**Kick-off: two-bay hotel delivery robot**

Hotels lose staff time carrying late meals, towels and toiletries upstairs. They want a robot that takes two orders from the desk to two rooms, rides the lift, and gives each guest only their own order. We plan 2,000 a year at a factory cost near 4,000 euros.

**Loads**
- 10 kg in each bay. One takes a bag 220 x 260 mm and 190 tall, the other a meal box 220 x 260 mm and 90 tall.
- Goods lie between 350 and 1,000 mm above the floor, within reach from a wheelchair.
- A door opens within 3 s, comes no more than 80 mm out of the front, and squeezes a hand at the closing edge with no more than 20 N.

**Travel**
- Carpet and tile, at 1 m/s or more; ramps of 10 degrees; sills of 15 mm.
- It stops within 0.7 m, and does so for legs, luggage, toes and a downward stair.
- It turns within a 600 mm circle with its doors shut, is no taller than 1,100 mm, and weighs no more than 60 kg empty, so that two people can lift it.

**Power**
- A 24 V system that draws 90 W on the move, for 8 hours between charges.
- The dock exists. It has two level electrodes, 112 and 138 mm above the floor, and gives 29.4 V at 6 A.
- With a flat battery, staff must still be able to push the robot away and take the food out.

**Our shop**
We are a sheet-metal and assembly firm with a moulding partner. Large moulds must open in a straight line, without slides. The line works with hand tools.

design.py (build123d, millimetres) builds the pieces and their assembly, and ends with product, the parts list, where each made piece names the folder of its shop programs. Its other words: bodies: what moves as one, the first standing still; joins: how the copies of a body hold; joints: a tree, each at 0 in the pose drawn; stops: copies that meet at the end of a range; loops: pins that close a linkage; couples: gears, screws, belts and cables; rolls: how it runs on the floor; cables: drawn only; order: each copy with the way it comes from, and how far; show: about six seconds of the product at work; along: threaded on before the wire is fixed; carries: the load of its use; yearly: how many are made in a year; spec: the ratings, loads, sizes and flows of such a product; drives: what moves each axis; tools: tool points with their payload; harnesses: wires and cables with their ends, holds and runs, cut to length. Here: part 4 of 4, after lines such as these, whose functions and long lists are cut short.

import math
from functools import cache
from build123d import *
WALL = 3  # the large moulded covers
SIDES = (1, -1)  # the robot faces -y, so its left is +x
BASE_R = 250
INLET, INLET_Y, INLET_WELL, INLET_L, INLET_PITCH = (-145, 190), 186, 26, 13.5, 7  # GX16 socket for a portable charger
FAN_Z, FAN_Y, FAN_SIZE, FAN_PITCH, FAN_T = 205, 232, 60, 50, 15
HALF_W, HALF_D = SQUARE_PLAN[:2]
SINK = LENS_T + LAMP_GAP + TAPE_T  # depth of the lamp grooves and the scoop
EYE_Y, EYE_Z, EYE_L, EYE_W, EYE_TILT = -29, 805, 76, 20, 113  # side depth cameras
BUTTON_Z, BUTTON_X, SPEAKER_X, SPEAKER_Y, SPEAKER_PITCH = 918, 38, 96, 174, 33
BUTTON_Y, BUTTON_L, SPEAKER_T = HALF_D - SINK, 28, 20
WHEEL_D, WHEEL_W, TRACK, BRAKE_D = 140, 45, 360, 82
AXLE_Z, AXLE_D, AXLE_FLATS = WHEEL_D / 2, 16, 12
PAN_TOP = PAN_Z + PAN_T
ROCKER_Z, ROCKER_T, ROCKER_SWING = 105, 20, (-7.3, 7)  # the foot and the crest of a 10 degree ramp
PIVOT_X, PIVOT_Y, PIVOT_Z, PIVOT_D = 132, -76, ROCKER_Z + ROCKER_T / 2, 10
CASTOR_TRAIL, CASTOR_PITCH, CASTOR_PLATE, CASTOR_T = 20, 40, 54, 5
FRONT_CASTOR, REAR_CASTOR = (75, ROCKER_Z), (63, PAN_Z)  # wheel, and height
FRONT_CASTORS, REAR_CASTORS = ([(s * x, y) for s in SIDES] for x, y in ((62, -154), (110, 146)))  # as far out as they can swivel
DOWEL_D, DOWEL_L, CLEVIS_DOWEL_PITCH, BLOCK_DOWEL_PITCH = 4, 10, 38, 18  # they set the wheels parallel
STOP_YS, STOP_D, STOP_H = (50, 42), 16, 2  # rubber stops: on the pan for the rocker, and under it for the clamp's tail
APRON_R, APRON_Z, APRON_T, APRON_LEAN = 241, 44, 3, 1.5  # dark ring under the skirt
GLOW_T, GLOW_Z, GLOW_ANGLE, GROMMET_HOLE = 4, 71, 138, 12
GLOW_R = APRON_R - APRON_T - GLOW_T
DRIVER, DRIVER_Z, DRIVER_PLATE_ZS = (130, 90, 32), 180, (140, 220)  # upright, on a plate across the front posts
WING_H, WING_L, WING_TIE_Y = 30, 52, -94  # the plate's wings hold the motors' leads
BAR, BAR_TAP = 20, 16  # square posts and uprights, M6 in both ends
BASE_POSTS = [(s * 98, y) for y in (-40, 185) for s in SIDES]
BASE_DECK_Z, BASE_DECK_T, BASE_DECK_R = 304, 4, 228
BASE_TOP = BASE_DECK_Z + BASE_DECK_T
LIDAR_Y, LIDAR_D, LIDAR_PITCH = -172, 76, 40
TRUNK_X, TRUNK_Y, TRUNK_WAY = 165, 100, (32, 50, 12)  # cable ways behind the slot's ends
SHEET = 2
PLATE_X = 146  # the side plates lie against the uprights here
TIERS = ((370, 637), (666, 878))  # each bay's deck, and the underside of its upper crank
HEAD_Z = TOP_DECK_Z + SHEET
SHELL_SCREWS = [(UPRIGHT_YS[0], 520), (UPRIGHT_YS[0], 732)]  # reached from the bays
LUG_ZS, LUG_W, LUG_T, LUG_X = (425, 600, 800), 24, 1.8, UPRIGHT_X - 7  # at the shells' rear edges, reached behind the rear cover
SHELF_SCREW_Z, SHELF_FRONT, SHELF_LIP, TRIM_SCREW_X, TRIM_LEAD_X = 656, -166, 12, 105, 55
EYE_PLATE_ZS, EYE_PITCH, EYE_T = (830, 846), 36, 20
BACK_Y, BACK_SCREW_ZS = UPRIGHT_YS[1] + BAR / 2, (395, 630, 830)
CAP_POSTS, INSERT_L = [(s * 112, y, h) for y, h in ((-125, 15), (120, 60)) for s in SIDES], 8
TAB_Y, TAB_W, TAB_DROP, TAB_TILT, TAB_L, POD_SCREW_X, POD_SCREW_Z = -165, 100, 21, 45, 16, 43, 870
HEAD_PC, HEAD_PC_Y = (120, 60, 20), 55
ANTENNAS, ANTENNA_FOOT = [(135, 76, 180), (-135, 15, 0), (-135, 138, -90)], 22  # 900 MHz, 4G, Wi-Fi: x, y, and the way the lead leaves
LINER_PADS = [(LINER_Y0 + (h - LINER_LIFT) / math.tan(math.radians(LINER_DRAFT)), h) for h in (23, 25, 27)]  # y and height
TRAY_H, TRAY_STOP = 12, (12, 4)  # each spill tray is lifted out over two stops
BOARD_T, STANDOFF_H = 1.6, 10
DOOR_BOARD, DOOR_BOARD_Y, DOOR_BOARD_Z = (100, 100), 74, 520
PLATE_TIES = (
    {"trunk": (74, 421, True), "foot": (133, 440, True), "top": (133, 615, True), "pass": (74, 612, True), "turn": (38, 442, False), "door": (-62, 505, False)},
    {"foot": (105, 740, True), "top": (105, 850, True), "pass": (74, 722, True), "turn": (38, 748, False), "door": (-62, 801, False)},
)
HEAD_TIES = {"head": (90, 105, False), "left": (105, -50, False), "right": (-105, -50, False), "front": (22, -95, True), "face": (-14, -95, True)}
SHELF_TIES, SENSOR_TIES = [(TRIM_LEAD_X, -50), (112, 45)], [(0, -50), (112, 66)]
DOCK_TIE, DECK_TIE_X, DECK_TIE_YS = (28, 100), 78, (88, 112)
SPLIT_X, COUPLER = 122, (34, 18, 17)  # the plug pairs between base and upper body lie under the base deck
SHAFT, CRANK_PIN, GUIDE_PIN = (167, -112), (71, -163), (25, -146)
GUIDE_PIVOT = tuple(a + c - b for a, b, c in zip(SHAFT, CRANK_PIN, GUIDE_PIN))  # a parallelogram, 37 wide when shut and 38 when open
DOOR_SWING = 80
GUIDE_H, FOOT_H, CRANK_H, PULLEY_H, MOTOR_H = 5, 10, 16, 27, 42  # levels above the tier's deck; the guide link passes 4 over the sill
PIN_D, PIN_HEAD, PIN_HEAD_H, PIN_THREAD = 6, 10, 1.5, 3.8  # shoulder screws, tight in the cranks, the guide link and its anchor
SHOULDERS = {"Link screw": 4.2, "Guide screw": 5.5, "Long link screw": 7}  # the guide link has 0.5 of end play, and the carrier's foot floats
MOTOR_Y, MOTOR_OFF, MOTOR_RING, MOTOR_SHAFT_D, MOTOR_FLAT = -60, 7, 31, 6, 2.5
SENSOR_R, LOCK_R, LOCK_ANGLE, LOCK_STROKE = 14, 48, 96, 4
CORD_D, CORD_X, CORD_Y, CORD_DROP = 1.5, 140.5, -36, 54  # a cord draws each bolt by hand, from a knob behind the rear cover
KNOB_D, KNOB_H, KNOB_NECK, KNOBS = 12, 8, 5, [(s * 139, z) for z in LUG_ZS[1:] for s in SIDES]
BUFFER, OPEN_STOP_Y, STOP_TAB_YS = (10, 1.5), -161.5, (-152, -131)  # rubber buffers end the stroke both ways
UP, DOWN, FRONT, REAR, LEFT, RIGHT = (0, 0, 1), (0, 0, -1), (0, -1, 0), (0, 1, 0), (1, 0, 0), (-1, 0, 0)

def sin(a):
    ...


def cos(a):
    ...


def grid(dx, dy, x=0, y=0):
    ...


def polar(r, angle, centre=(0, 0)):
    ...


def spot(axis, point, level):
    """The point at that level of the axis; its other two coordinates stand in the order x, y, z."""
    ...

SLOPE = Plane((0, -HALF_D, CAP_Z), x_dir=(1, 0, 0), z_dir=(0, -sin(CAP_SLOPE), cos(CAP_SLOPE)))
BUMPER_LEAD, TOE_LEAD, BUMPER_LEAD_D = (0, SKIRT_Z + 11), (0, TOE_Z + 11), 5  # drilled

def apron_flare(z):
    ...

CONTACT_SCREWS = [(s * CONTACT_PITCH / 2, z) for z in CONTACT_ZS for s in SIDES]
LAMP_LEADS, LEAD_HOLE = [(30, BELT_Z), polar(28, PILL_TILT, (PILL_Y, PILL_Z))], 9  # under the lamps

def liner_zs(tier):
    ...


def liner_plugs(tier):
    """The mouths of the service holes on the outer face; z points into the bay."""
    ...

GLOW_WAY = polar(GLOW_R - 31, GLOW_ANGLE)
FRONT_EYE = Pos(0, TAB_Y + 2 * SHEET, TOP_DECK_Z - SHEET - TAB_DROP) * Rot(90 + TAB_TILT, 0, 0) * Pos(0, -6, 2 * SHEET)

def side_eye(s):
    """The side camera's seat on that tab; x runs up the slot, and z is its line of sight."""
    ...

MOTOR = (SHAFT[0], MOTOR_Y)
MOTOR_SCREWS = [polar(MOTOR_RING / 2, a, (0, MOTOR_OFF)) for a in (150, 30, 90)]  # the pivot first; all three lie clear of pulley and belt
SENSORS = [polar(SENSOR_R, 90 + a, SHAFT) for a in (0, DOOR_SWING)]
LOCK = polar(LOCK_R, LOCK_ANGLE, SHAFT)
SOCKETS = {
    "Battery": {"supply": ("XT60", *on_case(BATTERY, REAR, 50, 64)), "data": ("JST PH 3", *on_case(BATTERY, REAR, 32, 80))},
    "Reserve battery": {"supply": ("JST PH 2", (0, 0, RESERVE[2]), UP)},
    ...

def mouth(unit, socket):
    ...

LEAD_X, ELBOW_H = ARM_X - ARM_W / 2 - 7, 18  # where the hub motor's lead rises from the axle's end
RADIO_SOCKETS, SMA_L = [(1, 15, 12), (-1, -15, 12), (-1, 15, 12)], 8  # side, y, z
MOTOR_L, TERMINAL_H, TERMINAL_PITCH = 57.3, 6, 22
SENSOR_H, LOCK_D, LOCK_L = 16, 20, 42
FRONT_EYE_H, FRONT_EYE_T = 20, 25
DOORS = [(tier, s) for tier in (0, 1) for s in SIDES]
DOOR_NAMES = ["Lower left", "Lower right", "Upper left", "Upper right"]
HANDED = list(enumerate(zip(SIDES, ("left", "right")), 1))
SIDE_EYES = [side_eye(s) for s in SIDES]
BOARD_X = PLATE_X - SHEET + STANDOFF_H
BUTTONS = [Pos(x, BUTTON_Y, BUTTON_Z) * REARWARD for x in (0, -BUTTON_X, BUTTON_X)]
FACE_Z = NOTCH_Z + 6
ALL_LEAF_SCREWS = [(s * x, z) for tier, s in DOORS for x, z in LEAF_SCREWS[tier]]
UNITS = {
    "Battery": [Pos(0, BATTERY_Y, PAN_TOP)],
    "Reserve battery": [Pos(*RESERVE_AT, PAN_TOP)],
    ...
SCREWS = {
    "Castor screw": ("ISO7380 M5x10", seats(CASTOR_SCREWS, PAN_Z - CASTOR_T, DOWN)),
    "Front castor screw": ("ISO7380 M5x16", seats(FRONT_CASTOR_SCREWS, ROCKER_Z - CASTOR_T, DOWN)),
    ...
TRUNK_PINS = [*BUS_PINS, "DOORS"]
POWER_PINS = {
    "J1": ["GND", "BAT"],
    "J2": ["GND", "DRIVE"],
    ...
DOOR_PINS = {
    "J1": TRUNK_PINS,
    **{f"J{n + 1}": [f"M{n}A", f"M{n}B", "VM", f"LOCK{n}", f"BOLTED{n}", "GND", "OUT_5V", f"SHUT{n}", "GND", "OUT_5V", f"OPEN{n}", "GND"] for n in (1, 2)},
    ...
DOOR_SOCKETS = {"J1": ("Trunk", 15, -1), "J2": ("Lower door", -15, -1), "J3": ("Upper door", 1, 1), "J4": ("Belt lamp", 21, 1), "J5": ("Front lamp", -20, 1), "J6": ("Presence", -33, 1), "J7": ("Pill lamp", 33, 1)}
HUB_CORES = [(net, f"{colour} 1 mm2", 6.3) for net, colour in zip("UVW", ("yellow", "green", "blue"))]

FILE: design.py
HUB_CORES += [(net, colour, 0.05) for net, colour in zip(("SENSE_5V", "SENSE_0V", "HALL_U", "HALL_V", "HALL_W", "ENC_A", "ENC_B"), ("red", "black", "orange", "brown", "grey", "white", "violet"))]
HUB_CORES += [("BRAKE_24V", "pink", 0.2), ("BRAKE_0V", "turquoise", 0.2)]
COLOURS = {"GND": "black", "HEAD_12V": "yellow", "AUX_12V": "yellow", "OUT_5V": "orange", "CANH": "blue", "CANL": "green", **dict.fromkeys(("BAT", "DRIVE", "CHARGE", "INLET", "RESERVE", "LOGIC", "VM", "STOP_24V", "RELEASE_24V"), "red")}
harnesses = []


def harness(name, after, ends, runs, holds={}, **cores):
    harnesses.append({"name": name, "after": after, "ends": ends, "holds": holds, "runs": runs, **cores})


def on_power(ref, **more):
    return {"board": "Power board-1", "ref": ref, **more}


def plug(unit, socket, n=1, **more):
    place = UNITS[unit][n - 1] * mouth(unit, socket).location
    return {"on": f"{unit}-{n}", "by": SOCKETS[unit][socket][0], "at": place.position, "out": place.z_axis.direction, "row": place.x_axis.direction, **more}


def lead(copy, at, out, by="lead", **more):
    return {"on": copy, "by": by, "at": at, "out": out, **more}


def inline(kind, copy, at, out, **more):
    """One half of a plug pair that lies flat on that copy."""
    return {"on": copy, "by": kind, "at": at, "out": out, "row": REAR if out[0] else LEFT, **more}


def tie(copy, at, along, **more):
    return {"tie": copy, "at": at, "along": along, **more}


def post_tie(n, z, r):
    """On the inner face of a base post."""
    x, y = BASE_POSTS[n - 1]
    return {"post": tie(f"Base post-{n}", (x - math.copysign(BAR / 2 + r, x), y, z), UP)}


def covered(cover, *via):
    return {"via": list(via), "cover": cover}


def fan_out(end, nets, size, *targets):
    """Wires from an end's pins, in their order, to each target in turn: (end, its pins, amps in its supply wires)."""
    pins = [(f"{name}.{k}", amps) for name, count, amps in targets for k in range(1, count + 1)]
    return [[net, f"{end}.{n}", pin, f"{size} {COLOURS.get(net, ('white', 'grey', 'violet', 'brown')[n % 4])}", 0.05 if net[:3] == "CAN" else amps] for n, (net, (pin, amps)) in enumerate(zip(nets, pins), 1)]


def usb(d, amps):
    return [{"kind": "USB cable", "d": d, "from": "unit", "to": "computer", "amps": amps}]


DECK_ON, FRAME_BUILT, FRAME_ON, LAST_INSIDE = "Base post screw-5", "Front lens-1", "Slot post screw-5", "Cover screw-1"

# ---------------------------------------------------------------- in the base
harness("Battery", "Board screw-1", {"board": on_power("J1"), "pack": plug("Battery", "supply", after=LAST_INSIDE)},
        [["board", 150, (48, 125, 250), (78, 175, 245), "post", 105, (76, 212, 168), "pack"]], post_tie(3, 210, 3.8),
        wires=fan_out("board", POWER_PINS["J1"], "AWG14 silicone", ("pack", 2, 16.5)))
harness("Battery data", "Board screw-1", {"board": on_power("J11"), "pack": plug("Battery", "data", after=LAST_INSIDE)},
        [covered("twisted", "board", 155, (16, 135, 215), (30, 195, 190), "pack")],
        wires=fan_out("board", POWER_PINS["J11"], "AWG24", ("pack", 3, 0.05)))
harness("Reserve", "Board screw-1", {"board": on_power("J13"), "pack": plug("Reserve battery", "supply")},
        [covered("twisted", "board", 185, (-80, 72, 222), (-135, 95, 200), "pack")],
        wires=fan_out("board", POWER_PINS["J13"], "AWG24", ("pack", 2, 0.4)))
harness("Drive supply", "Board screw-1", {"board": on_power("J2"), "driver": plug("Motor driver", "supply")},
        [["board", 170, (38, -35, 243), (37, -90, 246), (36, -122, 230), "driver"]],
        wires=fan_out("board", POWER_PINS["J2"], "AWG14 silicone", ("driver", 2, 12.5)))
harness("Drive control", "Board screw-1", {"board": on_power("J4"), "driver": plug("Motor driver", "control")},
        [covered("twisted", "board", 175, (-36, -32, 238), (-36, -85, 244), (-36, -112, 228), "driver")],
        wires=fan_out("board", POWER_PINS["J4"], "AWG24", ("driver", 6, 0.4)))
harness("Computer", DECK_ON, {"board": on_power("J5"), "computer": plug("Navigation computer", "supply")},
        [covered("twisted", "board", 135, (-48, 20, 240), (-18, 30, 274), "computer")],
        wires=fan_out("board", POWER_PINS["J5"], "AWG22", ("computer", 6, 1)))
harness("Lidar", "Computer screw-1", {"lidar": plug("Lidar base", "data"), "computer": plug("Navigation computer", "lidar")},
        [["lidar", 65, (0, -160, 283), "computer"]],
        wires=fan_out("computer", ["LIDAR_5V", "LIDAR_TX", "LIDAR_RX", "GND"], "AWG26", ("lidar", 4, 0.5)))
EDGE_PLUGS = {"bumper": (5, -178, PAN_TOP + 3.5), "toe": (-5, -178, PAN_TOP + 3.5)}
harness("Edges", "Board screw-1",
        {"driver": plug("Motor driver", "edges"), **{name: inline("JST SM 2", "Chassis pan-1", at, REAR, keyed="either way round: both stop the wheels") for name, at in EDGE_PLUGS.items()}},
        [covered("sleeve", "driver", 95, (0, -106, 135), (0, -100, 105), "pan"), *[["pan", 41, name] for name in EDGE_PLUGS]],
        {"pan": {"by": "tape", "on": "Chassis pan-1", "at": (0, -128, PAN_TOP + 2), "along": FRONT}},
        wires=fan_out("driver", ["BUMPER", "GND", "TOE", "GND"], "AWG26", ("bumper", 2, 0.01), ("toe", 2, 0.01)))
for name, after, at, way in (
    ("bumper", "Skirt screw-1", spot("y", BUMPER_LEAD, 0.2 - BASE_R), [135, (2, -238, 90), (5, -228, 135), (5, -212, 105)]),
    ("toe", "Board screw-1", spot("y", TOE_LEAD, -APRON_R - apron_flare(TOE_LEAD[1])), [110, (-1, -236, 45), (-3, -235.5, 75), (-5, -222, 94)]),
):
    harness(name.title(), after, {"switch": lead(f"{name.title()} switch-1", at, REAR), "pair": inline("JST SM 2", "Chassis pan-1", EDGE_PLUGS[name], FRONT, mates=f"Edges.{name}", fitted_in_place=True)},
            [covered("twisted", "switch", *way, "pair")], wires=fan_out("pair", [name.upper(), "GND"], "AWG26", ("switch", 2, 0.01)))
harness("Underglow", "Board screw-1", {"tape": lead("Underglow-1", (*polar(GLOW_R + 0.2, GLOW_ANGLE), GLOW_Z), (*polar(-1, GLOW_ANGLE), 0)), "board": on_power("J10")},
        [covered("twisted", "tape", 150, (*polar(GLOW_R - 21, GLOW_ANGLE), GLOW_Z), (*GLOW_WAY, PAN_TOP + 5), "post", 150, (-90, 150, 222), (-62, 102, 222), "board")],
        {"post": tie("Base post-4", (BASE_POSTS[3][0], BASE_POSTS[3][1] - BAR / 2 - 1.5, 170), UP)},
        wires=fan_out("board", POWER_PINS["J10"], "AWG24", ("tape", 2, 0.35)))
harness("Fan", LAST_INSIDE, {"fan": lead("Fan frame-1", (-FAN_SIZE / 2, FAN_Y - FAN_T / 2, FAN_Z), (-1, 0, 0)), "board": on_power("J9")},
        [covered("twisted", "fan", 130, (-55, 218, 190), (-80, 195, 180), "post", 150, (-78, 165, 255), (-44, 118, 240), "board")], post_tie(4, 220, 1.5),
        wires=fan_out("board", POWER_PINS["J9"], "AWG24", ("fan", 2, 0.1)))
harness("Charge", LAST_INSIDE,
        {"board": on_power("J3"), **{name: lead(f"Contact screw-{n}", spot("y", CONTACT_SCREWS[n - 1], BASE_R + 1 - WALL), LEFT, "ring M4", row=FRONT) for name, n in (("minus", 2), ("plus", 4))}},
        [covered("sleeve", "board", 170, (-10, 135, 245), (0, 190, 225), "fork"), ["fork", 90, (8, 222, 140), "plus"], ["fork", 110, (8, 218, 118), "minus"]],
        {"fork": {"at": (4, 198, 175), "along": DOWN}},
        wires=fan_out("board", POWER_PINS["J3"], "AWG16 silicone", ("minus", 1, 6), ("plus", 1, 6)))
harness("Inlet", LAST_INSIDE,
        {"board": on_power("J12", keyed="either way round with the dock's"), "socket": lead("Charging socket-1", spot("y", INLET, INLET_Y - INLET_L), FRONT, "solder", row=LEFT, pitch=INLET_PITCH)},
        [covered("sleeve", "board", 280, (-32, 100, 255), (-80, 80, 270), (-135, 95, 230), (-145, 135, 192), "socket")],
        wires=fan_out("board", POWER_PINS["J12"], "AWG16 silicone", ("socket", 2, 4)))
harness("Dock camera", "Computer screw-1", {"unit": plug("Dock camera", "data"), "computer": plug("Navigation computer", "dock")},
        [["computer", 88, "deck", 180, (52, 140, 288), (25, 160, 255), "unit"]],
        {"deck": tie("Base deck-1", (*DOCK_TIE, BASE_DECK_Z - 1.7), REAR)}, cables=usb(3, 0.2))


# ---------------------------------------------------------------- up each side
def plate_tie(s, tier, name, r):
    y, z, upright = PLATE_TIES[tier][name]
    return tie(f"{DOOR_NAMES[DOORS.index((tier, s))]} plate-1", (s * (PLATE_X + r), y, z), UP if upright else REAR)


def split_pair(name, s, k, r, kind, ref, way, wires):
    """Lays the link from the power board to the deck, and gives the plug of the upper body that meets it."""
    at = (s * SPLIT_X, DECK_TIE_YS[k], BASE_DECK_Z - 3.5)
    harness(f"{name} link", DECK_ON, {"source": on_power(ref), "pair": inline(kind, "Base deck-1", at, (-s, 0, 0))}, [covered("braid", "source", *way, "deck", 37, "pair")],
            {"deck": tie("Base deck-1", (s * DECK_TIE_X, DECK_TIE_YS[k], BASE_DECK_Z - r), LEFT)}, wires=wires)
    return inline(kind, "Base deck-1", at, (s, 0, 0), mates=f"{name} link.pair", after=FRAME_ON)


def through_decks(s, k):
    return [(s * x, DECK_TIE_YS[k], z) for x, z in ((TRUNK_X - 7, BASE_DECK_Z - 4), (TRUNK_X + 3, BASE_TOP + 15), (TRUNK_X, TIERS[0][0] + 4))]


def climb(s, length):
    return "pair", length, *through_decks(s, 1), "foot 1", 177, "top 1", 131, "foot 2", 111, "top 2"


def riser(s, r):
    """The ties of a bundle that climbs to the head."""
    return {f"{name} {tier + 1}": plate_tie(s, tier, name, r) for tier in (0, 1) for name in ("foot", "top")}


for n, (s, side) in HANDED:
    def mine(*points):
        return [(s * x, y, z) for x, y, z in points]

    def on_door_board(ref, **more):
        return {"board": f"Door board-{n}", "ref": ref, **more}

    def off_socket(ref, gap, x=BOARD_X + 5):
        name, along, edge = DOOR_SOCKETS[ref]
        return s * x, DOOR_BOARD_Y + s * along, DOOR_BOARD_Z + edge * (DOOR_BOARD[1] / 2 + gap)

    title, inward = side.title(), (-s, 0, 0)
    harness(f"{title} hub", "Pan screw-1", {"motor": lead(f"Hub stator-{n}", (s * LEAD_X, 0, AXLE_Z + ELBOW_H), UP), "driver": plug("Motor driver", side, keyed="each cable reaches only its own side")},
            [["motor", 170, *mine((120, -4, 140), (117, -45, 180)), "wing", 160, *mine((104, -135, 176), (76, -150, 164), (48, -132, 151)), "driver"]],
            {"wing": tie("Driver plate-1", (s * (BASE_POSTS[0][0] + BAR / 2 + 2 * SHEET + 3.5), WING_TIE_Y, DRIVER_Z), REAR)},
            cables=[{"kind": "12x0.14 robot cable", "d": 6.5, "from": "motor", "to": "driver", "cores": [[net, str(k), str(k), colour, amps] for k, (net, colour, amps) in enumerate(HUB_CORES, 1)]}])
    pair = split_pair(f"{title} trunk", s, 0, 3, "Micro-Fit 2x3", f"J{n + 5}", [140, *mine((50, 62, 265), (56, 86, 296))], fan_out("source", TRUNK_PINS, "AWG22", ("pair", 5, 1.1)))
    harness(f"{title} trunk", FRAME_BUILT, {"pair": pair, "door": on_door_board("J1")},
            [covered("braid", "pair", 165, *through_decks(s, 0), "plate", 55, "door")],
            {"plate": plate_tie(s, 0, "trunk", 3)},
            wires=fan_out("pair", TRUNK_PINS, "AWG22", ("door", 5, 1.1)))
    for tier, (deck, crank) in enumerate(TIERS):
        k, ref = n + 2 * tier, f"J{tier + 2}"
        way = ([(55, 80)[n - 1], off_socket(ref, 20, 164), "turn", 145, *mine((172, 10, 455), (173, -15, 480), (155, -38, 502))],
               [44, "below", 111, "above", 60, *mine((151, 68, 744)), "turn", 150, *mine((172, 8, 748), (171, -15, 753), (156, -28, 768), (152, -40, 796))])[tier]
        harness(f"{DOOR_NAMES[k - 1]} door", f"Board screw-{4 * n + 1}",
                {"board": on_door_board(ref),
                 "motor": lead(f"Door motor-{k}", (s * MOTOR[0], MOTOR_Y + MOTOR_OFF, deck + MOTOR_H + MOTOR_L + TERMINAL_H), UP, "solder", row=LEFT, pitch=TERMINAL_PITCH),
                 "lock": lead(f"Lock solenoid-{k}", (s * LOCK[0], LOCK[1] - LOCK_D / 2, crank - LOCK_L + 4), FRONT),
                 **{name: lead(f"End sensor-{2 * k - 1 + j}", (s * x, y, deck + MOTOR_H + SENSOR_H), UP) for j, (name, (x, y)) in enumerate(zip(("shut", "open"), SENSORS))}},
                [covered("sleeve", "board", *way, "door"),
                 ["door", 85, *mine((160, -80, deck + 138), (167, -60, deck + 134)), "motor"],
                 ["door", (150, 100)[tier], *mine((156, -95, deck + 145), (161, -104, crank - LOCK_L - 10)), "lock"],
                 ["door", 105, *mine((156, -88, deck + 120), (167, -96, deck + 80)), "shut"],
                 ["door", 110, *mine((150, -92, deck + 122), (151, -106, deck + 80)), "open"]],
                {"door": plate_tie(s, tier, "door", 2.5), "turn": plate_tie(s, tier, "turn", 2.5), **({"below": plate_tie(s, 0, "pass", 2.5), "above": plate_tie(s, 1, "pass", 2.5)} if tier else {})},
                wires=fan_out("board", DOOR_PINS[ref], "AWG26", ("motor", 2, 0.3), ("lock", 4, 0.5), ("shut", 3, 0.01), ("open", 3, 0.01)))
    # The lamps come with their leads, which are taped into the shell on the bench and plugged in as it goes on.
    for name, copy, ref, at, amps, tapes, way in (
        ("belt", "Side tape", "J4", LAMP_LEADS[0], 0.3, {"foot": (38, 626)}, [115, off_socket("J4", 18, 166), *mine((180, 72, 598)), "foot", 55, *mine((178, 33, 652))]),
        ("pill", "Pill lamp", "J7", LAMP_LEADS[1], 0.1, {"foot": (54, 630), "wall": (50, 770)}, [115, off_socket("J7", 22, 170), *mine((184, 86, 606)), "foot", 145, *mine((183, 53, 665)), "wall", 138, *mine((180, 28, 878))]),
    ):
        harness(f"{title} {name} lamp", f"Side lens-{n}",
                {"board": on_door_board(ref, fitted_in_place=True, keyed=f"labelled {name}"), "lamp": lead(f"{copy}-{n}", (s * (HALF_W - SINK - 0.3), *at), inward)},
                [covered("twisted", "board", *way, "lamp")],
                {hold: {"by": "tape", "on": f"{title} shell-1", "at": (s * (HALF_W - WALL - 2), *place), "along": UP} for hold, place in tapes.items()},
                wires=fan_out("board", DOOR_PINS[ref], "AWG26", ("lamp", 3, amps)))
    harness(f"{title} front lamp", FRAME_BUILT, {"board": on_door_board("J5", fitted_in_place=True), "tape": lead(f"Front tape-{n}", (s * TRIM_LEAD_X, SINK + 1 - HALF_D, SHELF_SCREW_Z), REAR)},
            [covered("twisted", "tape", 133, *mine((TRIM_LEAD_X, -155, SHELF_SCREW_Z)), "front", 130, *mine((66, 28, 661)), "side", (125, 150)[n - 1], *mine((145, 48, 644)), off_socket("J5", 40, 164), "board")],
            {name: tie("Middle deck-1", (s * x, y, TIERS[1][0] - SHEET - 1.2), along) for name, (x, y), along in zip(("front", "side"), SHELF_TIES, (REAR, LEFT))},
            wires=fan_out("board", DOOR_PINS["J5"], "AWG26", ("tape", 3, 0.1)))
    if side == "left":
        harness("Presence", FRAME_BUILT, {"board": on_door_board("J6", fitted_in_place=True), "sensor": lead("Presence sensor-1", (0, SINK - HALF_D, SHELF_SCREW_Z), REAR)},
                [covered("twisted", "sensor", 134, (0, -155, SHELF_SCREW_Z), "front", 190, (30, 40, 661), "side", 135, (145, 62, 644), off_socket("J6", 40, 170), "board")],
                {name: tie("Middle deck-1", (x, y, TIERS[1][0] - SHEET - 1.2), along) for name, (x, y), along in zip(("front", "side"), SENSOR_TIES, (REAR, LEFT))},
                wires=fan_out("board", DOOR_PINS["J6"], "AWG26", ("sensor", 4, 0.02)))
    harness(f"{title} camera", f"Camera plate screw-{2 * n}", {"unit": lead(f"Side camera-{n}", (SIDE_EYES[n - 1] * Pos(EYE_L / 2, 0, 8)).position, (0, *polar(1, EYE_TILT))), "computer": plug("Head computer", side)},
            [["unit", 130, *mine((176, -42, 885), (150, -50, 904)), "deck", 95, *mine((56, -36, 898)), "computer"]],
            {"deck": tie("Top deck-1", (*HEAD_TIES[side][:2], HEAD_Z + 1.7), LEFT)}, cables=usb(3, 0.3))

# ---------------------------------------------------------------- in the head
HEAD_LOADS = (("computer", 2, 1.5), ("stop", 4, 0.06), ("power", 2, 0.01), ("release", 2, 0.4))
HEAD_WIRES = fan_out("pair", POWER_PINS["J8"], "AWG24", *HEAD_LOADS)
pair = split_pair("Head", 1, 1, 3.3, "Micro-Fit 2x5", "J8", [135, (50, 96, 265), (56, 111, 296)],
                  [[net, f"source.{k}", pin, size, amps] for k, (net, pin, target, size, amps) in enumerate(HEAD_WIRES, 1)])
harness("Head", FRAME_BUILT,
        {"pair": pair, "computer": plug("Head computer", "supply"), "stop": plug("Stop switch", "contacts"),
         "power": plug("Button switch", "contacts", keyed="red housing"), "release": plug("Release switch", "contacts", keyed="blue housing")},
        [covered("braid", *climb(1, 185), 120, (156, 105, 890), (132, 105, 906), "head"),
         ["head", 75, (42, 106, 900), "computer"], ["head", 135, (20, 112, 925), (0, 130, 925), "stop"], ["head", 175, (10, 120, 902), (-36, 130, 912), "power"], ["head", 120, (45, 108, 925), (36, 130, 930), "release"]],
        {**riser(1, 3.3), "head": tie("Top deck-1", (*HEAD_TIES["head"][:2], HEAD_Z + 3.3), LEFT)},
        wires=HEAD_WIRES)
harness("Network link", "Computer screw-1", {"computer": plug("Navigation computer", "network"), "pair": plug("Network coupler", "base")},
        [["computer", 125, (-38, 60, 288), (-40, 102, 295), "pair"]], cables=[{"kind": "Cat6", "d": 3.8, "from": "computer", "to": "pair"}])
harness("Network", FRAME_BUILT, {"pair": plug("Network coupler", "body", after=FRAME_ON), "head": plug("Head computer", "network")},
        [[*climb(-1, 170), 150, (-156, 100, 890), (-140, 80, 914), (-110, 58, 905), "head"]],
        riser(-1, 2.2), cables=[{"kind": "Cat6", "d": 3.8, "from": "pair", "to": "head"}])
harness("Screen", "Leaf screw-1", {"unit": plug("Touchscreen", "video"), "computer": plug("Head computer", "screen")},
        [["unit", 170, (146, -8, 926), (140, 42, 910), "computer"]], cables=usb(4, 0.6))
FRONT_LEAD = FRONT_EYE * Pos(25, FRONT_EYE_H / 2, 4)
for name, at, out, lengths in (("front", FRONT_LEAD.position, FRONT_LEAD.y_axis.direction, (125, 100)), ("face", Vector(-6, TAB_Y - 6, FACE_Z + 5), UP, (92, 100))):
    harness(f"{name.title()} camera", "Head computer screw-1", {"unit": lead(f"{name.title()} camera-1", at, out), "computer": plug("Head computer", name)},
            [["unit", lengths[0], (at.X, TAB_Y - 4, 897), (at.X, -150, 903), "deck", lengths[1], "computer"]],
            {"deck": tie("Top deck-1", (*HEAD_TIES[name][:2], HEAD_Z + 1.7), REAR)}, cables=usb(3, 0.4))
for n, ((x, y, turn), (s, along, z), length) in enumerate(zip(ANTENNAS, RADIO_SOCKETS, (45, 55, 90)), 1):
    harness(f"Antenna {n}", "Head computer screw-1",
            {"foot": lead(f"Antenna-{n}", (*polar(ANTENNA_FOOT / 2, turn, (x, y)), HEAD_Z + 4), (*polar(1, turn), 0)),
             "radio": lead("Head computer-1", (s * (HEAD_PC[0] / 2 + SMA_L), HEAD_PC_Y + along, HEAD_Z + z), (s, 0, 0), "SMA", keyed="each lead reaches only its own socket")},
            [["foot", length, "radio"]], cables=[{"kind": "coax", "d": 1.8, "from": "foot", "to": "radio"}])
harness("Speakers", "Liner screw-1", {"computer": plug("Head computer", "sound"), **{side: lead(f"Speaker-{n}", (s * SPEAKER_X, SPEAKER_Y - SPEAKER_T, BUTTON_Z), FRONT) for n, (s, side) in HANDED}},
        [["computer", 28, "fork"], covered("twisted", "fork", 175, (20, 125, 940), (85, 125, 932), "left"), covered("twisted", "fork", 125, (-55, 125, 938), (-90, 128, 930), "right")],
        {"fork": {"at": (-30, 108, 915), "along": (0, 1, 1)}},
        wires=fan_out("computer", ["LEFT+", "LEFT-", "RIGHT+", "RIGHT-"], "AWG24", ("left", 2, 0.9), ("right", 2, 0.9)))


# ================================================================ the product
def each(name, *numbers):
    return [f"{name}-{n}" for n in numbers]


def run(name, last, first=1):
    return each(name, *range(first, last + 1))


def share(name, n, count):
    """The copies of the n-th unit, where each unit has count of them."""
    return run(name, n * count, (n - 1) * count + 1)


def every(screw):
    return run(screw, len(SCREWS[screw][1]))


def made(material, finish, *names):
    return {name: {"folder": name.lower().replace(" ", "_"), "material": material, "finish": finish} for name in names}


def bought(name, material, finish, grams, threads=None):
    return {"bought": name, "material": material, "finish": finish, "grams": grams, **({"threads": threads} if threads else {})}


def threaded(d, pitch, a, b, points=((0, 0),), axis="z", male=False):
    return [{"male": male, "d": d, "pitch": pitch, "from": spot(axis, p, a), "to": spot(axis, p, b)} for p in points]


def hinge(name, on, at, axis, **more):
    return {"name": name, "type": "hinge", "on": on, "moves": name, "at": at, "axis": axis, **more}


def slide(name, at, axis, travel):
    return {"name": name, "type": "slide", "on": "frame", "moves": name, "at": at, "axis": axis, "range": [0, travel]}


def put(names, way=None, travel=30, **more):
    return {"put": [names] if isinstance(names, str) else names, **({"from": way, "travel": travel} if way else {}), **more}


def group(name, steps, way=None, travel=30, **more):
    return [{"group": name, "steps": steps}, put("@" + name, way, travel, **more)]


WHITE, BLACK, OPAL = "#f1efea plastic", "#17171a plastic", "#46dcf5 plastic"
HUB_MOTOR = "hub servo motor 5.5 inch, 24 V 150 W, 5 N m, spring-applied holding brake 5 N m, Hall sensors and 1024-line encoder"
LARGE_CASTOR, CASTOR = (f"twin-wheel plate castor {d}, {height} high, polyurethane, ball race, 40 kg" for d, height in (FRONT_CASTOR, REAR_CASTOR))
LIDAR = "360 degree lidar 76 x 41 with brushless motor, 5 V 2.5 W"
GEARMOTOR = "gear motor 37 mm, 24 V, 10 rpm, 0.7 N m, output shaft in ball bearings for 100 N"
SOLENOID = "tubular solenoid bolt 20 x 42, 24 V 12 W, 7 N, spring return, stroke 4, with a contact that closes when the bolt is out, and a release cord"
FAN = "fan 60 x 15 with brushless motor, 12 V 1.2 W"
STOP_BUTTON = "emergency stop button 16 mm, low 30 mm head, twist release, 2 NC"
PUSH_BUTTON = "stainless push button 16 mm, latching, 3 A"
RELEASE_BUTTON = "stainless push button 16 mm, momentary, 3 A"
EACH_DOOR = [(n, tier, s, name, name.lower()) for n, ((tier, s), name) in enumerate(zip(DOORS, DOOR_NAMES), 1)]
LINERS = ["Lower liner-1", "Upper liner-1"]


def cranks_of(n, tier, s):
    return [f"Door crank-{n}", f"{'Left' if s > 0 else 'Right'} lock crank-{tier + 1}"]


pieces = {
    **made("ABS", WHITE, "Skirt", "Left shell", "Right shell", "Rear cover", "Camera pod", *[f"{name} leaf" for name in DOOR_NAMES]),
    **made("ABS V0", WHITE, "Battery hatch"),
    **made("ABS", "#c9cbcd plastic", "Lower liner", "Upper liner", "Pod hood"),
    **made("ABS", BLACK, "Wheel apron", "Slot roof", "Slot floor", "Divider trim"),
    **made("PC-ABS", BLACK, "Top cap"),
    **made("PC", BLACK, "Oval window", "Camera window"),
    **made("PC", "clear", "Pod pane"),
    **made("PC", OPAL, "Front lens", "Corner lens", "Side lens", "Pill lens"),
    **made("PP", "dark grey plastic", "Spill tray"),
    **made("rubber EPDM", "black rubber", "Bumper", "Toe bumper"),
    **made("foam", "black foam", "Battery pad"),
    **made("PA6", "white plastic", "Door pulley"),
    **made("mild steel S235", "black paint", "Chassis pan", "Skid", "Flank skid"),
    **made("structural steel S355", "zinc steel", "Pivot clevis", "Axle clamp", "Door crank", "Left lock crank", "Right lock crank", "Guide link", "Guide anchor", *[f"{name} carrier" for name in DOOR_NAMES]),
    **made("galvanised steel DX51D", "zinc steel", "Battery tunnel", "Battery stop", "Lower deck", "Back plate", "Camera plate", "Right camera plate", "Skirt bracket"),
    **made("aluminium 5052-H32", "aluminium", "Base deck", "Middle deck", "Top deck", "Driver plate", "Lidar plate", *[f"{name} plate" for name in DOOR_NAMES]),
    **made("aluminium 6061-T6", "aluminium", "Rocker", "Axle block", "Motor pulley", "Base post", "Front upright", "Rear upright"),
    **made("free-cutting steel 11SMnPb30", "zinc steel", "Slot post"),
    **made("stainless steel 303", "stainless steel", "Pivot pin", "Lower shaft", "Upper shaft"),
    **made("brass C260", "nickel", "Charging contact"),
    **made("FR4", "green", "Power board", "Door board"),
    **{name: {"bought": standard} for name, (standard, places) in SCREWS.items()},
    "Pivot clip": {"bought": "DIN6799 8"},
    "Magnet": {"bought": "MAGNET 4x2"},
    "Cap insert": {"bought": f"INSERT M4x{INSERT_L}"},
    "Board standoff": {"bought": f"STANDOFF M3x{STANDOFF_H}"},
    "Arm stop": {"bought": f"FOOT {STOP_D}x{STOP_H}"},
    "Tray stop": {"bought": "FOOT {}x{}".format(*TRAY_STOP)},
    **{name: {"bought": "FOOT {}x{}".format(*BUFFER)} for name in ("Leaf buffer", "Crank buffer")},
    **{name: {"bought": f"FOOT 25x{h}"} for name, (y, h) in zip(("Sill pad", "Front liner pad", "Rear liner pad"), LINER_PADS)},
    "Dowel": {"bought": f"ISO2338 {DOWEL_D}x{DOWEL_L}"},
    "Deck nut": {"bought": "CLINCH M3"},
    "Foot nut": {"bought": "CLINCH M3"},
    **{name: {"bought": "CLINCH M4"} for name in ("Cover nut", "Driver nut", "Jamb nut", "Anchor nut")},
    "Leaf washer": {"bought": "ISO7089 M3"},
    "Skid washer": {"bought": "ISO7089 M5"},
    "Contact sleeve": bought("brass spacer 4.2 x 6 x 3", "brass", "nickel", 0.4),
    "Liner plug": bought("blind rubber grommet for a 10 mm hole in a 3 mm wall", "rubber", "#c9cbcd plastic", 0.8),
    "Base grommet": bought("oblong rubber grommet for a 32 x 50 hole in 4 mm sheet", "rubber", "black rubber", 2.5),
    "Deck grommet": bought("oblong rubber grommet for a 32 x 50 hole in 2 mm sheet", "rubber", "black rubber", 2),
    "Lip grommet": bought("rubber grommet, bore 4, for a 7 mm hole in 2 mm sheet", "rubber", "black rubber", 0.3),
    "Pan grommet": bought("rubber grommet, bore 9, for a 12 mm hole in 5 mm sheet", "rubber", "black rubber", 0.7),
    "Cord grommet": bought("rubber grommet, bore 4, for a 7 mm hole in 2 mm sheet", "rubber", "black rubber", 0.3),
    "Pull knob": bought(f"rubber pull knob {KNOB_D} x {KNOB_H} for a {KNOB_NECK} mm hole in 2 mm sheet", "rubber", "red plastic", 0.6),
    **{name: bought("large washer ISO 7093 M4", "steel", "zinc steel", 0.8) for name in ("Crank washer", "Anchor washer")},

    **{name: bought(f"low-head shoulder screw, shoulder {PIN_D} x {length}, M4, with thread-lock", "steel", "blackened steel", round(1.2 + 0.22 * length, 1), threaded(4, 0.7, 0, -PIN_THREAD, male=True)) for name, length in SHOULDERS.items()},
    "Lidar spacer": bought("aluminium spacer 3.2 x 7 x 4", "aluminium", "aluminium", 0.3),
    "Arm bush": bought("flanged plain bush 10 x 12 x 10, flange 18, plastic", "PA6", "dark grey plastic", 0.7),
    "Shaft bush": bought("flanged plain bush 12 x 14 x 9, flange 20, plastic", "PA6", "dark grey plastic", 0.7),
    "Link bush": bought("flanged plain bush 6 x 8 x 4, flange 12, plastic", "PA6", "dark grey plastic", 0.2),
    **{name: bought(f"hexagon standoff M4 x {h}, male and female", "brass", "nickel", round(0.34 * h), threaded(4, 0.7, 0, 10) + threaded(4, 0.7, h, h + 6, male=True)) for name, (x, y, h) in zip(("Front standoff", "Rear standoff"), CAP_POSTS[::2])},
    "Hub stator": bought(HUB_MOTOR, "steel", "steel", 1750),
    "Hub wheel": bought(HUB_MOTOR, "aluminium", "black rubber", 1500),
    "Front castor plate": bought(LARGE_CASTOR, "steel", "zinc steel", 150),
    "Front castor fork": bought(LARGE_CASTOR, "zinc", "black paint", 145),
    "Front castor wheel": bought(LARGE_CASTOR, "PA6", "dark grey plastic", 80),
    "Castor plate": bought(CASTOR, "steel", "zinc steel", 150),
    "Castor fork": bought(CASTOR, "zinc", "black paint", 110),
    "Castor wheel": bought(CASTOR, "PA6", "dark grey plastic", 55),
    "Battery": bought("lithium-ion pack 24 V 35 Ah with protection board and thermistor, 30 A, charge cut-off, and gauge on CAN", "ABS", "#2456a8 plastic", 5400),
    "Reserve battery": bought("sealed primary lithium reserve pack 24 V 1.5 Ah, with protection fuse and thermistor", "ABS", "black plastic", 170),
    "Motor driver": bought("dual hub servo driver 24 V, 2 x 15 A, CAN, with brake chopper, two holding brake outputs, two bumper inputs and a 24 V release input", "aluminium", "black paint", 450),
    "Navigation computer": bought("navigation computer 24 V 20 W with inertial unit, CAN and two 24 V inputs", "aluminium", "dark grey paint", 800),
    "Network coupler": bought("RJ45 inline coupler Cat6, self-adhesive", "ABS", "white plastic", 9),
    "Antenna": bought("stub antenna 60 on a self-adhesive foot, coax lead with SMA plug", "ABS", "black plastic", 12),
    "Dock camera": bought("time-of-flight depth camera 42 x 14 x 24, 100 x 75 degrees, USB-C, 5 V 1 W", "ABS", "black plastic", 9),
    "Head computer": bought("screen computer 12 V 8 W with USB hub, amplifier, and Wi-Fi, 4G and 900 MHz radios", "aluminium", "dark grey paint", 190),
    "Touchscreen": bought("8 inch LCD touchscreen with cover glass, USB-C, 5 V 3 W", "glass", "#3b2f78 plastic", 330),
    "Lidar base": bought(LIDAR, "ABS", "black plastic", 120, threaded(3, 0.5, 0, 8, grid(LIDAR_PITCH, LIDAR_PITCH))),
    "Lidar head": bought(LIDAR, "ABS", "black plastic", 70),
    "Front camera": bought("depth camera 98 x 20 x 25, USB, 5 V 2 W", "aluminium", "#2b2b2e paint", 80, threaded(3, 0.5, 0, 6, [(s * 22.5, 0) for s in SIDES])),
    "Side camera": bought("depth camera 76 x 20 x 20, USB, 5 V 1.5 W", "aluminium", "black paint", 50, threaded(3, 0.5, 0, 6, [(s * EYE_PITCH / 2, 0) for s in SIDES])),
    "Face camera": bought("camera module 24 x 12, USB, 5 V 0.5 W, self-adhesive", "ABS", "black plastic", 6),
    "Presence sensor": bought("infrared presence sensor 20 x 14, 5 V, self-adhesive", "ABS", "black plastic", 2),
    "Bumper switch": bought("ribbon switch 10 x 2.5 x 550, self-adhesive", "PVC", "yellow plastic", 25),
    "Toe switch": bought("ribbon switch 10 x 2.5 x 535, self-adhesive", "PVC", "yellow plastic", 24),
    "Charging socket": bought("GX16 panel socket, 2 pins, 7 A, DC inlet for the 29.4 V charger", "zinc", "nickel", 10, threaded(16, 1, 0, -9, male=True)),
    "Underglow": bought("sleeved side-emitting blue LED tape 10 x 4 x 1440, 12 V 4 W", "PVC", "#2a8cff plastic", 70),
    "Front tape": bought("addressable dotless COB LED tape 10 x 110, 5 V 0.5 W", "FR4", "white plastic", 4),
    "Side tape": bought("addressable dotless COB LED tape 10 x 320, 5 V 1.5 W", "FR4", "white plastic", 11),
    "Pill lamp": bought("addressable COB LED module 80 x 18, 5 V 0.5 W", "FR4", "white plastic", 5),
    "Door motor": bought(GEARMOTOR, "steel", "zinc steel", 163, threaded(3, 0.5, 0, -4, MOTOR_SCREWS)),
    "Door motor shaft": bought(GEARMOTOR, "steel", "steel", 7),
    "Door belt": bought("endless elastic flat belt 8 x 1 x 200, rubber-faced", "polyurethane", "black rubber", 3) | {"flexible": True},
    "End sensor": bought("Hall switch M5 x 0.5, 5 V, open collector", "brass", "nickel", 4, threaded(5, 0.5, 0, -5.5, male=True)),
    "Lock solenoid": bought(SOLENOID, "steel", "zinc steel", 78, threaded(10, 0.75, 0, 2.4, male=True)),
    "Lock bolt": bought(SOLENOID, "steel", "steel", 5),
    "Fan frame": bought(FAN, "PBT-GF30", "black plastic", 25),
    "Fan rotor": bought(FAN, "PBT-GF30", "black plastic", 14),
    "Speaker": bought("loudspeaker 40 x 40 x 20, 4 ohm 3 W", "steel", "black paint", 44),
    "Stop switch": bought(STOP_BUTTON, "PA6", "yellow plastic", 10, threaded(16, 1, 0, -12, male=True)),
    "Stop head": bought(STOP_BUTTON, "PA6", "red plastic", 6),
    "Button switch": bought(PUSH_BUTTON, "stainless steel 304", "stainless steel", 14, threaded(16, 1, 0, -12, male=True)),
    "Push button": bought(PUSH_BUTTON, "stainless steel 304", "stainless steel", 3),
    "Release switch": bought(RELEASE_BUTTON, "stainless steel 304", "stainless steel", 14, threaded(16, 1, 0, -12, male=True)),
    "Release button": bought(RELEASE_BUTTON, "stainless steel 304", "stainless steel", 3),
    "Button nut": bought("panel nut M16 x 1", "brass", "nickel", 2.6, threaded(16, 1, -WALL, -WALL - 3)),
}

bodies = {"frame": [], "lidar": ["Lidar head-1"], "fan": ["Fan rotor-1"], "stop button": ["Stop head-1"], "power button": ["Push button-1"], "release button": ["Release button-1"]}
joints = [
    hinge("lidar", "frame", (0, LIDAR_Y, BASE_TOP + 24), UP),
    hinge("fan", "frame", (0, FAN_Y - 5, FAN_Z), REAR),
    *[slide(f"{name} button", place.position, FRONT, travel) for name, place, travel in zip(("stop", "power", "release"), BUTTONS, (4, 2.5, 2.5))],
]
drives = [
    {"joint": "lidar", "by": ["Lidar base-1", "Lidar head-1"], "rated": 0.01, "peak": 0.02, "speed": 3600},
    {"joint": "fan", "by": ["Fan frame-1", "Fan rotor-1"], "rated": 0.002, "peak": 0.004, "speed": 18000},
]
# Bushes, clinch nuts and standoffs are drawn at the size of their holes; as sold they are oversize or knurled
joins = [
    *[[name, "Wheel apron-1", "glue"] for name in ("Underglow-1", "Toe switch-1", "Toe bumper-1")],
    *[[f"Battery pad-{n}", f"Battery stop-{n}", "glue"] for n in (1, 2)],
    ["Network coupler-1", "Base deck-1", "glue"],
    ["Presence sensor-1", "Divider trim-1", "glue"],
    ["Oval window-1", "Divider trim-1", "glue"],
    ["Face camera-1", "Top deck-1", "glue"],
    *[[name, "Camera pod-1", "glue"] for name in ("Camera window-1", "Pod pane-1")],
    ["Pod hood-1", "Upper liner-1", "glue"],
    ["Touchscreen-1", "Top cap-1", "glue"],
    *[[f"Spill tray-{n}", copy, "rests"] for n, copy in enumerate(LINERS, 1)],
    *[[name, "Skirt-1", "glue"] for name in ("Bumper switch-1", "Bumper-1")],
    *[[name, "Chassis pan-1", "press"] for name in run("Dowel", 4)],
    *[[name, "Driver plate-1", "press"] for name in run("Driver nut", 4)],
    *[[name, "Top deck-1", "glue"] for name in run("Antenna", 3)],
    *[[name, copy, "glue"] for n, copy in enumerate(LINERS, 1) for name in share("Tray stop", n, 2)],
    *[[name, "Top cap-1", "press"] for name in run("Cap insert", 4)],  # knurled, and melted in with a hot tip
    *[[name, "Back plate-1", "press"] for name in run("Cover nut", 6)],
    *[[name, "Middle deck-1", "press"] for name in run("Deck nut", 2) + run("Anchor nut", 8, 5)],
    *[[name, "Top deck-1", "press"] for name in run("Deck nut", 6, 3) + run("Jamb nut", 2)],
    *[[name, "Lower deck-1", "press"] for name in run("Foot nut", 6, 5) + run("Anchor nut", 4)],
    ["Sill pad-1", "Lower deck-1", "glue"],
    ["Sill pad-2", "Middle deck-1", "glue"],
    *[[name, sheet, "press"] for n, sheet in enumerate(("Battery tunnel-1", "Lower left plate-1", "Lower right plate-1"), 1) for name in share("Board standoff", n, 4)],
]
stops, loops, couples, wheels, cords = [], [], [], [], []

for n, (s, side) in HANDED:
    rocker, wheel, shell = f"{side} rocker", f"{side} wheel", f"{side.title()} shell-1"
    pressed = share("Arm bush", n, 2) + share("Dowel", n + 2, 2)
    bodies[rocker] = [f"{name}-{n}" for name in ("Rocker", "Axle block", "Axle clamp", "Hub stator", "Front castor plate")] + pressed + share("Axle bolt", n, 2) + share("Front castor screw", n, 4)
    bodies[wheel] = [f"Hub wheel-{n}"]
    joints += [hinge(rocker, "frame", (s * PIVOT_X, PIVOT_Y, PIVOT_Z), LEFT, range=ROCKER_SWING), hinge(wheel, rocker, (s * TRACK / 2, 0, AXLE_Z), LEFT)]
    stops += [{"joint": rocker, "at": at, "between": [f"{name}-{n}", stop]} for at, name, stop in zip(ROCKER_SWING, ("Rocker", "Axle clamp"), share("Arm stop", n, 2))]
    drives += [{"joint": wheel, "by": [f"Hub stator-{n}", f"Hub wheel-{n}"], "rated": 5, "peak": 9, "speed": 984, "brake": True}]
    wheels += [[wheel, f"Hub wheel-{n}"]]
    for end, name, on, (x, y), (d, height) in (("front", "Front castor", rocker, FRONT_CASTORS[n - 1], FRONT_CASTOR), ("rear", "Castor", "frame", REAR_CASTORS[n - 1], REAR_CASTOR)):
        swivel, twins = f"{side} {end} castor", share(f"{name} wheel", n, 2)
        bodies |= {swivel: [f"{name} fork-{n}"], f"{swivel} wheel": twins}  # each of the twin wheels turns by itself
        joints += [hinge(swivel, on, (x, y, height - 12), UP), hinge(f"{swivel} wheel", swivel, (x, y + CASTOR_TRAIL, d / 2), LEFT)]
        wheels += [[f"{swivel} wheel", *twins]]
    joins += [[name, f"Rocker-{n}", "press"] for name in pressed]
    joins += [[name, "Chassis pan-1", "glue"] for name in share("Arm stop", n, 2)]
    joins += [[f"{name}-{n}", shell, "glue"] for name in ("Side tape", "Pill lamp", "Side lens", "Corner lens", "Pill lens")]
    joins += [[f"{name}-{n}", "Divider trim-1", "glue"] for name in ("Front tape", "Front lens")]

for n, tier, s, name, door in EACH_DOOR:
    deck, crank = TIERS[tier]
    turn, shaft, cranks, bushes = (0, 0, s), f"{name.split()[0]} shaft-{n - 2 * tier}", cranks_of(n, tier, s), share("Link bush", n, 4)
    shaft_at, motor_at, leaf_at, pivot_at, guide_at = ((s * x, y, deck + h) for (x, y), h in ((SHAFT, MOTOR_H), (MOTOR, MOTOR_H), (CRANK_PIN, CRANK_H), (GUIDE_PIVOT, GUIDE_H), (GUIDE_PIN, GUIDE_H + 2)))
    bodies |= {
        f"{door} door": [shaft, f"Door pulley-{n}", f"Magnet-{n}", *cranks, f"Long link screw-{n}", f"Link screw-{2 * n - 1}", *share("Crank washer", n, 2), *share("Crank screw", n, 2)],
        f"{door} leaf": [f"{name} leaf-1", f"{name} carrier-1", *share("Leaf screw", n, 4), *share("Leaf washer", n, 4), *share("Leaf buffer", n, 3), *bushes[:3]],
        f"{door} guide": [f"Guide link-{n}", f"Link screw-{2 * n}", bushes[3]],
        f"{door} motor": [f"Door motor shaft-{n}", f"Motor pulley-{n}", f"Pulley screw-{n}"],
        f"{door} lock": [f"Lock bolt-{n}"],
    }
    joints += [
        slide(f"{door} lock", (s * LOCK[0], LOCK[1], crank - 10), DOWN, LOCK_STROKE),
        hinge(f"{door} door", "frame", shaft_at, turn, range=[0, DOOR_SWING], after={f"{door} lock": LOCK_STROKE}),
        hinge(f"{door} leaf", f"{door} door", leaf_at, turn),
        hinge(f"{door} guide", "frame", pivot_at, turn),
        hinge(f"{door} motor", "frame", motor_at, turn),
    ]
    stops += [
        {"joint": f"{door} door", "at": 0, "between": [f"Leaf buffer-{3 * n}", f"{name.split()[0]} liner-1"]},
        {"joint": f"{door} door", "at": DOOR_SWING, "between": [cranks[1], f"Crank buffer-{2 * n}"]},
    ]
    loops += [{"between": [f"{door} guide", f"{door} leaf"], "at": guide_at, "axis": UP}]
    couples += [{"follows": f"{door} motor", "drive": f"{door} door", "between": [f"Motor pulley-{n}", f"Door pulley-{n}"], "belt": f"Door belt-{n}"}]
    drives += [
        {"joint": f"{door} door", "by": [f"Door motor-{n}", f"Door motor shaft-{n}"], "rated": 0.5, "peak": 0.8, "speed": 40},  # the belt is set to slip at 0.8 N m, 16 N between the leaves
        {"joint": f"{door} lock", "by": [f"Lock solenoid-{n}", f"Lock bolt-{n}"], "rated": 7, "peak": 15, "speed": 100},
    ]
    bolt, tail = (s * LOCK[0], LOCK[1]), crank - 1 - SHEET
    cords += [{"d": CORD_D, "finish": "red plastic", "through": [
        [f"{door} lock", (*bolt, tail - 20), DOWN],
        ["frame", (*bolt, tail - LOCK_L), DOWN],
        ["frame", (s * (PLATE_X - SHEET / 2), CORD_Y, crank - CORD_DROP), (-s, 0.4, 0)],
        ["frame", (s * CORD_X, CORD_Y + 6, crank - CORD_DROP), REAR],
        ["frame", spot("y", KNOBS[n - 1], BACK_Y + SHEET + KNOB_H - 2), REAR],
    ]}]
    joins += [[bush, f"{name} carrier-1", "press"] for bush in bushes[:3]] + [[bushes[3], f"Guide link-{n}", "press"]]
    joins += [[copy, f"{name} plate-1", "press"] for copy in (*share("Shaft bush", n, 2), f"Foot nut-{n}")]
    joins += [[f"Magnet-{n}", f"Door pulley-{n}", "glue"], *[[link, shaft, "press"] for link in cranks]]
    joins += [[buffer, f"{name} leaf-1", "glue"] for buffer in share("Leaf buffer", n, 3)]
    joins += [[buffer, f"{name} plate-1", "glue"] for buffer in share("Crank buffer", n, 2)]
    joins += [[f"{end} liner pad-{n}", ("Lower deck-1", "Middle deck-1")[tier], "glue"] for end in ("Front", "Rear")]


def castor_steps(name):
    """The wheels are swivelled aside for each screw."""
    return [
        *[put([f"{name} plate-{n}", f"{name} fork-{n}", *share(f"{name} wheel", n, 2)], DOWN, 90) for n in (1, 2)],
        *[put(every(f"{name} screw")[k::2], path=[(0, 0, -0.1 - int(SCREWS[f"{name} screw"][0][-2:])), (s * 14, -6, 0), (0, 0, -85)]) for k, s in enumerate(SIDES)],
    ]


def wheel_steps(n, s):
    bushes, pads = share("Arm bush", n, 2), share("Arm stop", n, 2)
    return [
        put(pads[0], UP),
        put(pads[1], DOWN),
        *group(f"rocker {n}", [put(f"Rocker-{n}"), put(bushes[0], LEFT), put(bushes[1], RIGHT), put(share("Dowel", n + 2, 2), DOWN)], UP, 210),
        put(f"Pivot pin-{n}", (s, 0, 0), 55),
        put(share("Pivot clip", n, 2), UP),
        put(f"Axle block-{n}", DOWN, 70),
        put([f"Hub stator-{n}", f"Hub wheel-{n}"], DOWN, 130),
        put(f"Axle clamp-{n}", DOWN, 70),
        put(share("Axle bolt", n, 2), DOWN, 130),
    ]


def door_steps(n, tier, s, name, door):
    cranks, bushes, motor_screws = cranks_of(n, tier, s), share("Link bush", n, 4), share("Motor screw", n, 3)
    ends = (DOWN, UP)
    return [
        *group(f"{door} drive", [
            put(f"{name} plate-1"),
            *([] if tier else [put(share("Board standoff", n + 1, 4), (-s, 0, 0))]),
            *[put(bush, way) for bush, way in zip(share("Shaft bush", n, 2), ends)],
            put(f"Foot nut-{n}", DOWN),
            put(share("Crank buffer", n, 2), (-s, 0, 0)),
            put(f"Cord grommet-{n}", (s, 0, 0)),
            put(share("End sensor", n, 2), UP),
            put([f"Lock solenoid-{n}", f"Lock bolt-{n}"], DOWN),
            put([f"Door motor-{n}", f"Door motor shaft-{n}"], UP),
            put(motor_screws[0], DOWN),
            put(f"{name.split()[0]} shaft-{n - 2 * tier}", UP, 270),
            *group(f"{door} pulley", [put(f"Door pulley-{n}"), put(f"Magnet-{n}", UP)], DOWN),
            put(f"Motor pulley-{n}", DOWN),
            put(f"Pulley screw-{n}", REAR),
            put(f"Door belt-{n}", in_place="wound"),  # rolled on over the flanges, with the motor swung in
            put(motor_screws[1:], DOWN),  # the motor is swung out until the belt slips at 0.8 N m on the shaft, and all three screws are tightened
            *[step for k, way in enumerate(ends) for step in (
                put(cranks[k], way),
                put(share("Crank washer", n, 2)[k], way),
                put(share("Crank screw", n, 2)[k], way))],
            *group(f"{door} carrier", [put(f"{name} carrier-1"), put(bushes[0], UP), put(bushes[1:3], DOWN)], FRONT, 50),
            put(f"Long link screw-{n}", DOWN),
            *group(f"{door} link", [put(f"Guide link-{n}"), put(bushes[3], DOWN), put(f"Guide anchor-{n}", DOWN), put(f"Guide screw-{n}", UP)], DOWN),
            put(share("Link screw", n, 2), UP),
        ], path=[(-s * 11, 0, 0), (0, -420, 0)]),
        put(share("Plate screw", n, 4), (-s, 0, 0)),
        put(share("Anchor washer", n, 2), UP),
        put(share("Anchor screw", n, 2), UP),  # with the carrier held square by a gauge across the bay
    ]


def side_steps(n, s):
    out, sight = (s, 0, 0), side_eye(s).z_axis.direction
    return [
        put(f"Door board-{n}", out),
        put(share("Board screw", n + 1, 4), out),
        *group(f"camera {n}", [put(("Camera plate-1", "Right camera plate-1")[n - 1]), put(f"Side camera-{n}", sight), put(share("Camera screw", n + 1, 2), -sight)], out),
        put(share("Camera plate screw", n, 2), out),
    ]


def shell_steps(n, s, side):
    out = (s, 0, 0)
    lamps = [put(f"{side.title()} shell-1"), put([f"Side tape-{n}", f"Pill lamp-{n}"], out), put([f"Side lens-{n}", f"Corner lens-{n}", f"Pill lens-{n}"], out, 45)]
    return [*group(f"{side} shell", lamps, out, 240), put(share("Shell screw", n, len(SHELL_SCREWS)), (-s, 0, 0), 40), put(share("Lug screw", n, len(LUG_ZS)), REAR)]


def liner_steps(tier):
    return [
        put(LINERS[tier]),
        *([put("Pod hood-1", UP, 70)] if tier else []),
        *[put(f"Liner plug-{n}", -mouth.z_dir) for n, mouth in enumerate(liner_plugs(tier), 2 * tier + 1)],
        put(share("Tray stop", tier + 1, 2), path=[(0, 0, 5), (0, -30, 0)]),
        put(f"Spill tray-{tier + 1}", path=[(0, 0, 10), (0, -330, 0)]),
    ]


OVER_PADS = [(0, 115, 0), (0, 0, 4.6), (0, 330, 0)]
order = [
    put("Chassis pan-1"),
    put("Pan grommet-1", UP),
    put(run("Base post", 4), UP),
    put(run("Base post screw", 4), DOWN),
    *group("apron", [put("Wheel apron-1"), put("Underglow-1", DOWN, 60), put("Toe switch-1", FRONT), put("Toe bumper-1", FRONT)], DOWN),
    put(every("Apron screw"), DOWN, 70),
    *castor_steps("Castor"),
    put(run("Dowel", 4), UP),
    put([*run("Pivot clevis", 2), *run("Skirt bracket", 2), "Reserve battery-1"], UP),
    put(every("Clevis screw") + run("Bracket screw", 2) + run("Pan screw", 10, 9), UP, 50),
    *[step for n, (s, side) in HANDED for step in wheel_steps(n, s)],
    *castor_steps("Front castor"),
    put(run("Skid", 2) + run("Flank skid", 2), DOWN, 70),
    put(run("Skid washer", 8), DOWN, 70),
    put(every("Skid screw"), DOWN, 70),
    *group("driver", [put("Driver plate-1"), put(run("Driver nut", 4), REAR), put("Motor driver-1", FRONT), put(every("Driver screw"), FRONT, 40)], FRONT),
    put(every("Driver plate screw"), FRONT, 60),
    *group("front stop", [put("Battery stop-2"), put("Battery pad-2", REAR)], UP),
    put(run("Pan screw", 8, 7), UP),
    *group("tunnel", [put("Battery tunnel-1"), put(run("Board standoff", 4), DOWN)], UP, 100),
    put("Battery-1", REAR, 260),
    *group("rear stop", [put("Battery stop-1"), put("Battery pad-1", FRONT)], REAR, 90),
    put(run("Pan screw", 6), UP, 230),
    put("Power board-1", UP, 130),
    put(run("Board screw", 4), UP, 130),
    *group("base deck", [
        put("Base deck-1"),
        put(run("Base grommet", 2), UP),
        put(run("Slot post", 4), UP),
        put(run("Slot post screw", 4), DOWN),
        put(run("Skirt bracket", 4, 3), DOWN),
        put(run("Bracket screw", 4, 3), DOWN),
        *group("lidar", [put(["Lidar base-1", "Lidar head-1"]), put(run("Lidar spacer", 4), DOWN), put("Lidar plate-1", DOWN), put(every("Lidar screw"), DOWN)], DOWN, 50),
        put(every("Lidar plate screw"), DOWN),
        put(["Navigation computer-1", "Network coupler-1"], DOWN),
        put(every("Computer screw"), DOWN),
    ], UP, 60),
    put(run("Base post screw", 8, 5), UP),
    put("Slot floor-1", UP, 70),
    put(every("Floor screw"), UP, 70),
    *group("upper frame", [
        put("Lower deck-1"),
        put(run("Foot nut", 6, 5) + run("Anchor nut", 4), DOWN),
        put(run("Deck grommet", 2), UP),
        put(run("Front upright", 2) + run("Rear upright", 2), UP),
        put(run("Upright screw", 4), DOWN),
        *group("middle deck", [put("Middle deck-1"), put(run("Deck nut", 2), REAR), put(run("Anchor nut", 8, 5), DOWN)], UP, 250),
        put(run("Lip grommet", 3), FRONT),
        *[put(share("Middle deck screw", n, 2), (-s, 0, 0)) for n, (s, side) in HANDED],
        *[step for door in EACH_DOOR for step in door_steps(*door)],
        put(run("Foot screw", 2) + every("Middle foot screw"), UP),
        put("Slot roof-1", DOWN),
        put(every("Roof screw"), UP),
        *group("top deck", [
            put("Top deck-1"),
            put(run("Deck nut", 6, 3) + run("Jamb nut", 2), DOWN),
            put(["Front camera-1", "Face camera-1"], FRONT),
            put(run("Camera screw", 2), (0, cos(TAB_TILT), sin(TAB_TILT))),
            *group("pod", [put("Camera pod-1"), put("Camera window-1", UP), put("Pod pane-1", REAR, 50)], FRONT, 50),
            put(every("Pod screw"), REAR),
            put(["Head computer-1", *run("Antenna", 3)], UP),
            put(every("Head computer screw"), UP),
        ], UP, 90),
        put(run("Upright screw", 8, 5) + run("Foot screw", 4, 3), UP),
        *[step for n, (s, side) in HANDED for step in side_steps(n, s)],
        put("Divider trim-1", FRONT),
        put(every("Trim screw"), FRONT),
        put(["Presence sensor-1", *run("Front tape", 2)], FRONT),
        put("Oval window-1", FRONT),
        put(run("Front lens", 2), FRONT),
    ], UP),
    put(run("Slot post screw", 8, 5), UP),
    put(run("Sill pad", 2) + run("Front liner pad", 4) + run("Rear liner pad", 4), UP),
    *[step for n, (s, side) in HANDED for step in shell_steps(n, s, side)],
    put(every("Sill screw") + every("Jamb screw"), UP),
    *[step for n, tier, s, name, door in EACH_DOOR for step in group(f"{door} leaf", [put(f"{name} leaf-1"), put(share("Leaf buffer", n, 3), REAR)], FRONT, 70)],
    put(run("Leaf washer", len(ALL_LEAF_SCREWS)), REAR),
    put(every("Leaf screw"), REAR),
    *group("head", [put("Top cap-1"), put(run("Cap insert", 4), DOWN), put(run("Front standoff", 2) + run("Rear standoff", 2), DOWN), put("Touchscreen-1", SLOPE.z_dir)], UP, 70),
    put(every("Cap screw"), path=[(0, 0, -40), (0, 340, 0)]),
    *group("lower bay", liner_steps(0), path=OVER_PADS),
    *group("upper bay", liner_steps(1), path=OVER_PADS),
    *group("back plate", [put("Back plate-1"), put(run("Cover nut", 6), FRONT)], REAR, 80),
    put(every("Back plate screw") + every("Liner screw"), REAR),
    put(run("Pull knob", 4), REAR),  # each is knotted to its cord
    *group("rear cover", [
        put("Rear cover-1"),
        put(["Stop switch-1", "Stop head-1"], REAR),
        put(["Button switch-1", "Push button-1"], REAR),
        put(["Release switch-1", "Release button-1"], REAR),
        put(run("Button nut", 3), FRONT),
        put(run("Speaker", 2), FRONT),
        put(every("Speaker screw"), FRONT),
    ], REAR, 80),
    put(every("Cover screw"), REAR, 60),
    *group("skirt", [put("Skirt-1"), put("Bumper switch-1", FRONT), put("Bumper-1", FRONT)], FRONT, 260),
    put(every("Skirt screw"), REAR),
    *group("hatch", [
        put("Battery hatch-1"),
        put(run("Charging contact", 2), REAR),
        put(run("Contact sleeve", 4), FRONT),
        put(every("Contact screw"), FRONT),
        put("Charging socket-1", REAR),
        put("Button nut-4", FRONT),
        put(["Fan frame-1", "Fan rotor-1"], FRONT),
        put(every("Fan screw"), FRONT),
        put("Dock camera-1", FRONT),
        put(every("Dock camera screw"), FRONT),
    ], REAR, 60),
    put(every("Hatch screw"), REAR, 60),
]

UNLOCK = {f"{door} lock": LOCK_STROKE for *rest, door in EACH_DOOR}
OPEN = {f"{door} door": DOOR_SWING for *rest, door in EACH_DOOR}

product = {
    "name": "Two-bay hotel delivery robot",
    "yearly": 2000,
    "pieces": pieces,
    "bodies": bodies,
    "joins": joins,
    "joints": joints,
    "stops": stops,
    "loops": loops,
    "couples": couples,
    "drives": drives,
    "rolls": {"along": FRONT, "wheels": wheels},
    "tools": [{"on": name, "at": (0, 0, liner_zs(tier)[0] + 6), "payload_kg": 10} for tier, name in enumerate(LINERS)],
    "carries": [{"on": [name], "newtons": 100} for name in run("Spill tray", 2)],
    "harnesses": harnesses,
    "cables": cords,
    "order": order,
    "show": [
        {"light": True, "seconds": 0.3},
        {"move": {"roll": 600, "lidar": 1800, "fan": 1800}, "seconds": 1.2},
        {"move": UNLOCK, "seconds": 0.2},
        {"move": OPEN, "seconds": 2},
        {"move": dict.fromkeys(OPEN, 0), "seconds": 2},
        {"move": dict.fromkeys(UNLOCK, 0), "seconds": 0.2},
        {"move": {"roll": 0, "lidar": 3600, "fan": 3600}, "seconds": 1.2},
    ],
    "spec": {"size": [500, 515, 970], "grams": 45000, "volts": 24, "watts": 90, "run_hours": 8},
}
